Hand-over after the visit to the genetics lab

The lab runs 384-well PCR plates all day. It wants a reusable sealing mat that closes every well at once, in the cycler and in the freezer. Adhesive films are thrown away after one use, and they lift in the cold. We expect to sell 100,000 mats a year at a middle price.

**The plate (fixed)**
- ANSI/SLAS footprint of 127.76 x 85.48 mm, with 16 x 24 wells at 4.5 mm pitch, centred.
- Round well mouths 3.1 mm across. A well is 9.35 mm deep and holds 50 µL.
- Fills are 5 to 20 µL. The seal may take up no more than 15 µL of a well.

**Space**
- Nothing may reach outside the plate's footprint.
- The cycler's heated lid is flat and presses with about 300 N. It accepts up to 1 mm above the well rims.

**Use**
- Wells reach 95 °C under the lid. Plates are also stored at -80 °C with nothing holding the seal down.
- It goes on by thumb or hand roller. A thumb gives about 45 N.
- It comes off with one hand at no more than 10 N, without jerking the samples. A careless tug of 50 N must not tear it.
- Staff sometimes sample through the seal with a sharp needle up to 0.8 mm across. The hole should close again.
- A used seal must go back the same way round, so that no well meets its neighbour's residue.

**Cleaning**
- Dilute bleach, water and 70% ethanol, then 15 minutes of steam at 121 °C, off the plate.
- Nothing that touches the sample may shed or leach into the reaction.

# The design

**What the wells do to a seal**

A 20 µL fill leaves 30 µL of air in a well. At 95 °C that air rises to about 1.26 bar and water vapour adds 0.85 bar, so the well stands 1.1 bar above the room. The mouth has an area of 7.55 mm², so 384 wells push up with 0.11 MPa x 7.55 x 384 = 320 N. The lid gives 300 N. In the freezer there is no lid at all.

A flat sheet therefore loses: the hot wells can lift it, and nothing holds it on in storage. The seal has to enter each well and grip the bore. I choose one thin sheet with 384 plugs on its underside, at 4.5 mm pitch over 103.5 x 67.5 mm.

**Silicone, and one piece**

The material must stay elastic in the cold, survive steam at 121 °C and tolerate bleach and ethanol. Common thermoplastic elastomers mould faster but tend to take a set in hot steam, which would cost the plugs their fit. I use unpigmented, platinum-cured phenyl silicone of about 50 Shore A, with a modulus near 2.2 MPa. An ordinary silicone stiffens below about -50 °C, 30 degrees short of the freezer; this low-temperature grade costs more. There is no glue, insert or coating to shed.

**Hollow plugs**

A solid plug is simple, but at mid-land it resists squeezing about 3.6 times as hard as a ring of the same outside with a 2.1 mm hole. Friction rises with it, both going in and coming out, and a needle would have to cross 2.6 mm of rubber.

So each plug has a pocket, open at the top. It is 2.2 mm across below its rounded mouth and leaves a wall of 0.6 mm and a floor of 0.7 mm. The sealing land is 1.0 mm long and widens from 3.3 mm at the floor to 3.4 mm at the root, which is 0.2 to 0.3 mm over the bore.

- The floor acts as a solid disc: 2.2 MPa x 0.2/3.3 / 0.5 = 0.27 MPa against the bore.
- The wall above it is softer, so it gets the larger interference. At -80 °C silicone shrinks about 3%, or 0.1 mm on the plug. On a plug of true size that leaves about 0.1 mm at the floor and 0.2 mm at the root.

**How deep to go**

The plug projects 1.8 mm. It takes π/4 x 3.1² x 1.8 = 13.6 µL, less the gap round its nose: about 13 µL.

Depth also traps air. The nose closes the bore 0.35 mm in, and the rest of the stroke squeezes 27.6 µL of air to 16.7 µL over a 20 µL fill. That is 0.65 bar, or 0.5 N pushing back. A 3 mm plug would leave under 8 µL of air and push back with about 2 N, four times as much for a land 2.2 times as long. It would also break the 15 µL limit.

**Finding 384 holes at once**

I hold the moulded grid to 0.3 mm over its length, which puts the end plugs up to 0.15 mm out. A nose 0.7 mm high tapers at 16 degrees a side to 2.9 mm. On its own that clears the mouth by only 0.10 mm a side. A 0.15 mm bevel brings the tip to 2.6 mm and the clearance to 0.25 mm.

At the root a 0.1 mm bevel relieves the corner against tearing. It leaves 0.9 mm of flat underside between neighbouring plugs to land on the rims, and that landing is the stop.

**Sheet, tabs and the way round**

The sheet is 114.5 x 78.5 x 0.8 mm. At the full 1 mm allowed it would be almost twice as stiff in bending ((1/0.8)³ = 1.95) and harder to peel.

A straight lift would fight every plug together: at an estimated grip of 1.1 N each, 420 N. Peeling frees one column of 16 at a time. Drawing a plug takes an estimated 0.8 N mm. With the end folded back 150 degrees the hand moves 8.4 mm per column, so the mean pull is 16 x 0.8 / 8.4 = 1.5 N.

A tab 25 mm wide stands out 3 mm from the middle of each short edge, with R1 at its tips and at its roots, where a tear would start. With the border it gives 6.7 mm of plug-free sheet to pinch.

One corner is cut by 6.5 mm and the others are R2, so a half turn shows at once. The cut leaves 1.4 mm to the nearest plug root; at 8.5 mm it would reach it.

**Letting a needle through**

The pocket's mouth is rounded out to 2.8 mm and a 0.3 mm bevel leads down to the floor, so a 0.8 mm needle can enter up to 1 mm off centre. The floor is plain. A moulded slit would ease piercing but leave every well with a possible leak from the first day. After piercing, the bore squeezes the upper half of the 0.7 mm floor and presses the cut shut there.

**One mould, parted on the top face**

Die-cutting cannot make closed plugs. Compression moulding can, but it is slower and leaves more flash. At 100,000 a year I choose liquid silicone injected into a hot two-plate mould. With an assumed minute per shot, one cavity needs about 1,700 hours a year.

- **Parting:** the mould parts on the sheet's top face. Sheet and plugs lie in one half and the pocket pins stand in the other, so no flash line crosses a seal.
- **Draft:** pockets and sheet edge have 2 degrees. The land's own taper of 2.9 degrees frees the plugs.
- **Air:** the plug cavities are blind, so the closed mould is pumped down before each shot.
- **Gate:** a flat gate near the middle of a long edge stays clear of the tabs. The farthest corner is about 97 mm away, or 121 sheet thicknesses.
- **Shrinkage:** about 2.5%, or 2.6 mm over the grid, is cut into the mould.

**From mould to plate**

Nothing is bought in and nothing is joined. The mat is peeled from the mould, trimmed at the gate, post-cured, washed, inspected against a light and tried on a plate by sample. The user lays it on plugs down, presses the first plugs home with a thumb and rolls the rest.

**Check against the brief**

- **Footprint:** met; 120.5 x 78.5 mm over the tabs, inside 127.76 x 85.48 mm.
- **Height above the rims:** met as drawn, at 0.8 mm against 1 mm. The sheet may spring back to about 0.9 mm, which leaves 0.1 mm for moulding; that tolerance has to be set before release. The top is flat.
- **Volume taken:** met; about 13 µL against 15 µL.
- **Thumb force:** to be tested; estimated 36 N for the twelve plugs under a thumb over 10 µL fills, or about 38 N over 20 µL, against 45 N. A roller seats a column of 16 at about 16 x 38/12 = 51 N, also to be tested.
- **Removal:** to be tested; estimated 4.5 N at the first column, against 10 N. That counts on the tab tilting the plugs out; straight up, they would take 16 x 1.1 = 17.6 N. The pull then swings between 1 and 3.3 N at each column, so jerking is to be tested too. One hand is enough only if a rack or the cycler holds the plate.
- **50 N tug:** to be tested. The tab sees 50/(25 x 0.8) = 2.5 MPa on average. If the pull did not spread at all, the sheet between the first pockets would see about 5.4 MPa, against a strength near 8 MPa. A pull on one corner of the tab, or a nick, would eat into that margin. So do the pocket rims and tab roots, where the local stress has to be worked out and the tab widened if it is too high.
- **Sealing at 95 °C:** missed on these estimates if the plugs are wet or 0.1 mm under size; to be tested if dry and true. This is the main weak spot. With the squeezed air, a 20 µL well reaches about 1.9 bar over the room, or 1.45 N a plug and 560 N in all. Lid and dry grip give 300 + 420 = 720 N. Wet plugs grip with an estimated 0.3 N, and the total falls to 415 N, short of the 560 N. A plug 0.1 mm under size presses with only 0.14 MPa against 0.19 MPa; as drawn, plugs must be held to at most 0.05 mm under size. Smaller fills help but do not close the gap: at 5 µL the wells still push with about 450 N. Plugs must go in dry, and heating without a lid is ruled out. To hold wet as well, the plug must be changed before release to let its air out until it is nearly home: the wells then push with 320 N, plus about 17 N for each 0.1 mm of stroke left, against the 415 N. Above such a vent only the soft wall seals, and as a ring it presses with at most 2.2 MPa x 0.3/3.4 / 1.85 = 0.10 MPa, less than the 0.11 MPa in the well, so it must be made stiffer too; whether a thumb can still seat it has to be worked out.
- **Storage at -80 °C:** missed on these estimates if the plugs are wet; to be tested if dry. Before it cools, a dry plug's 1.1 N beats the 0.5 N of trapped air, but a wet one, with 0.3 N, may creep out as long as that air stays in. In the cold, a plug 0.1 mm under size seals only on its upper land. The sheet shrinks more than the plate and pulls the edge plugs sideways. The phenyl silicone is chosen to stay elastic there, but its grip at -80 °C must be tested before release. The model does not yet have the vent or the stiffer wall.
- **Needle:** to be tested for closing and for crumbs cut from the floor. A blunt pipette tip is not suitable.
- **Way round:** met by the cut corner.
- **Cleaning and purity:** the material suits steam, bleach and ethanol; repeated cycles, the fit the plugs keep over them, and leaching are to be tested.
- **Price:** not costed; silicone, mould and press time have to be priced before release.

design.py (build123d, millimetres) builds the pieces and their assembly, and ends with product, the parts list, where each made piece names the folder of its shop programs. Its other words: bodies: what moves as one, the first standing still; order: each copy with the way it comes from, and how far; show: about six seconds of the product at work; limbs: a latch, tab or flap that bends as part of its piece; yearly: how many are made in a year; spec: the ratings, loads, sizes and flows of such a product.

FILE: design.py
from math import cos, radians, tan

from build123d import *

# Plug grid, ANSI/SLAS 4
COLUMNS, ROWS = 24, 16
PITCH = 4.5
SPAN = (COLUMNS - 1) * PITCH

# Sheet, silicone of 50 Shore A
BORDER = 5.5            # from the outer plugs' centres to the edge
LENGTH = SPAN + 2 * BORDER
WIDTH = (ROWS - 1) * PITCH + 2 * BORDER
SHEET = 0.8
CORNER_R = 2
KEY = 6.5               # cut corner that marks the way round
TAB_WIDTH, TAB_OUT = 25, 3
TAB_R = 1               # at the tips, and at the roots against tearing

# Plug: its tapered land seals in the round 3.1 mm mouth of a PCR well
PLUG_D, ROOT_D = 3.3, 3.4       # 0.2 tight at the stiff floor, 0.3 at the soft root for the cold
PLUG_H = 1.8            # seating stroke; takes 13 microlitres from a well
NOSE_IN, NOSE_H = 0.2, 0.7      # lead-in of 16 degrees, too shallow to lock on the rim
TIP = 0.15              # bevel that finds the well's mouth
ROOT = 0.1

# Pocket: leaves a wall of 0.6 and a plain floor, which closes behind a needle
POCKET_D = 2.2
MOUTH = 0.3             # blend into the sheet's top
FLOOR = 0.7
FUNNEL = 0.3            # bevel from pocket wall to floor, leads a needle in
DRAFT = 2               # degrees, in the pockets and on the sheet's edge

TOP = PLUG_H + SHEET
FOLD = (SPAN + PITCH) / 2       # each end bends up just outside its last plugs
TAB_LIFT, TAB_BACK = 90, 150    # degrees: raised to be pinched, folded back in a peel
TAB_GRIP = [LENGTH / 2 + TAB_OUT / 2, 0, TOP - SHEET / 2]
PEEL = round(COLUMNS * PITCH * (1 - cos(radians(TAB_BACK))))    # the hand's travel in a peel
PLATE = "384-well PCR plate"


def well_grid():
    return GridLocations(PITCH, PITCH, COLUMNS, ROWS)


def make_plug():
    """A plug's outside, tip on z = 0: nose, tapered land and root."""
    r, root_r = PLUG_D / 2, ROOT_D / 2
    with BuildPart() as plug:
        with BuildSketch(Plane.XZ) as profile:
            Polygon((0, 0), (r - NOSE_IN, 0), (r, NOSE_H), (root_r, PLUG_H - ROOT),
                    (root_r + ROOT, PLUG_H), (0, PLUG_H), align=None)
            chamfer(profile.vertices().group_by(Axis.Y)[0].sort_by(Axis.X)[-1], TIP)
        revolve(axis=Axis.Z)
    return plug.part


def make_pocket():
    """The hollow of a plug: rounded mouth, drafted wall and funnel."""
    r = POCKET_D / 2
    floor_r = r - (TOP - MOUTH - FLOOR) * tan(radians(DRAFT))
    with BuildPart() as pocket:
        with BuildSketch(Plane.XZ) as profile:
            with BuildLine():
                Polyline((r + MOUTH, TOP), (0, TOP), (0, FLOOR), (floor_r, FLOOR), (r, TOP - MOUTH))
                Bezier((r, TOP - MOUTH), (r, TOP), (r + MOUTH, TOP))
            make_face()
            chamfer(profile.vertices().group_by(Axis.Y)[0].sort_by(Axis.X)[-1], FUNNEL)
        revolve(axis=Axis.Z)
    return pocket.part


def make_outside():
    """Sheet, tabs and plugs, before the plugs are hollowed."""
    plug = make_plug()
    with BuildPart() as outside:
        with BuildSketch(Plane.XY.offset(TOP)) as outline:
            Rectangle(LENGTH, WIDTH)
            chamfer(outline.vertices().group_by(Axis.X)[0].sort_by(Axis.Y)[0], KEY)
            fillet(outline.vertices(), CORNER_R)
            Rectangle(LENGTH + 2 * TAB_OUT, TAB_WIDTH)
            fillet(outline.vertices().filter_by_position(Axis.Y, -TAB_WIDTH / 2, TAB_WIDTH / 2), TAB_R)
        extrude(amount=-SHEET)
        draft(outside.faces().filter_by(Plane.XY, reverse=True), Plane.XY.offset(TOP), -DRAFT)
        with well_grid():
            add(plug)
    return outside.part


def make_mat():
    outside, pocket = make_outside(), make_pocket()
    with BuildPart() as mat:
        add(outside)
        with well_grid():
            add(pocket, mode=Mode.SUBTRACT)
    return mat.part


def ripple(step, tooth, columns):
    """A force curve with a tooth of (share of the step, newtons) for each column of plugs."""
    return [[round((column + share) * step, 1), newtons] for column in columns for share, newtons in tooth]


if __name__ == "__main__":
    mat = make_mat()
    assembly = Compound(children=[
        Location((0, 0, 0)) * mat,  # Mat-1
    ])

product = {
    "name": "384-well PCR plate sealing mat",
    "yearly": 100000,
    "pieces": {"Mat": {"folder": "mat", "material": "silicone", "finish": "#e4eeea rubber"}},
    "bodies": {"mat": ["Mat-1"]},
    "limbs": [{"name": name, "of": "Mat-1",
               "box": [[min(side * FOLD, side * LENGTH), -WIDTH, 0], [max(side * FOLD, side * LENGTH), WIDTH, 2 * TOP]],
               "at": [side * FOLD, 0, TOP - SHEET / 2], "axis": [0, -side, 0], "range": [0, TAB_BACK]}
              for name, side in (("left tab", -1), ("right tab", 1))],
    "order": [{"put": ["Mat-1"]}],
    "show": [{"move": {tab: angle}, "seconds": 1.5} for tab in ("right tab", "left tab") for angle in (TAB_LIFT, 0)],
    "spec": {
        "size": [LENGTH + 2 * TAB_OUT, WIDTH, TOP],
        "grams": 12,
        # The mat has no wells of its own: its plugs go into those of a plate
        "mates": [["Mat-1", "wells 384"]],
        "wetted": ["Mat-1"],
        "meets": ["water", "ethanol", "bleach", "autoclave"],
        "range_c": [-80, 121],
        # A dry plug grips its well with 1.1 N, and the air over a 10 microlitre fill pushes back 0.3 N.
        # It takes 1.6 N mm to seat and 0.8 to draw. Hot wells need the cycler's lid to hold the mat down.
        "acts": [
            {"act": "lift", "mate": "bench", "from": 0, "to": 140, "grip": "Mat-1", "at": TAB_GRIP,
             "by": ["weight of the length that hangs from the tab"],
             "curve": [[0, 0], [2, 0.014], [40, 0.04], [95, 0.09], [120, 0.1], [125, 0.12], [140, 0.12]],
             "source": "worked"},
            {"act": "press first plugs in", "mate": PLATE, "from": 0, "to": PLUG_H,
             "grip": "Mat-1", "at": [PITCH - SPAN / 2, 0, TOP], "hold": PLATE,
             "by": ["friction of twelve plugs under a thumb", "back pressure"],
             "curve": [[0, 0], [0.5, 0.5], [0.9, 16], [1, 14], [1.7, 24], [PLUG_H, 36]], "source": "worked"},
            # The roller runs along the plate, and the curve is the push that way
            {"act": "roll plugs home", "mate": PLATE, "from": 0, "to": SPAN,
             "grip": "Mat-1", "at": [-SPAN / 2, 0, TOP], "hold": PLATE,
             "by": ["friction of each column, under a roller held down with 50 N", "back pressure"],
             "curve": [[0, 0], *ripple(PITCH, [(0.3, 2.5), (0.8, 9), (1, 6)], range(COLUMNS - 1))],
             "source": "worked"},
            {"act": "pierce a well", "mate": "needle", "from": 0, "to": 4,
             "grip": "Mat-1", "at": [PITCH / 2, PITCH / 2, FLOOR], "hold": PLATE,
             "by": ["stretching and cutting of the floor", "friction on a 0.8 needle"],
             "curve": [[0, 0], [1.2, 2.5], [1.5, 0.6], [4, 0.5]], "source": "worked"},
            {"act": "bend tab up", "joint": "right tab", "from": 0, "to": TAB_LIFT,
             "grip": "Mat-1", "at": TAB_GRIP, "by": ["right tab"],
             "curve": [[0, 0], [TAB_LIFT, 1]], "source": "worked"},
            # The first column is pulled upward, the others with the end folded back
            {"act": "seal peel", "mate": PLATE, "from": 0, "to": PEEL,
             "grip": "Mat-1", "at": TAB_GRIP, "hold": PLATE,
             "by": ["friction of each column in turn"],
             "curve": [[0, 0], [1.4, 4.5], [4, 3.3],
                       *ripple(PEEL / COLUMNS, [(0, 1.3), (0.6, 1), (0.9, 3.3)], range(1, COLUMNS)),
                       [PEEL, 0.12]], "source": "worked"},
        ],
    },
}
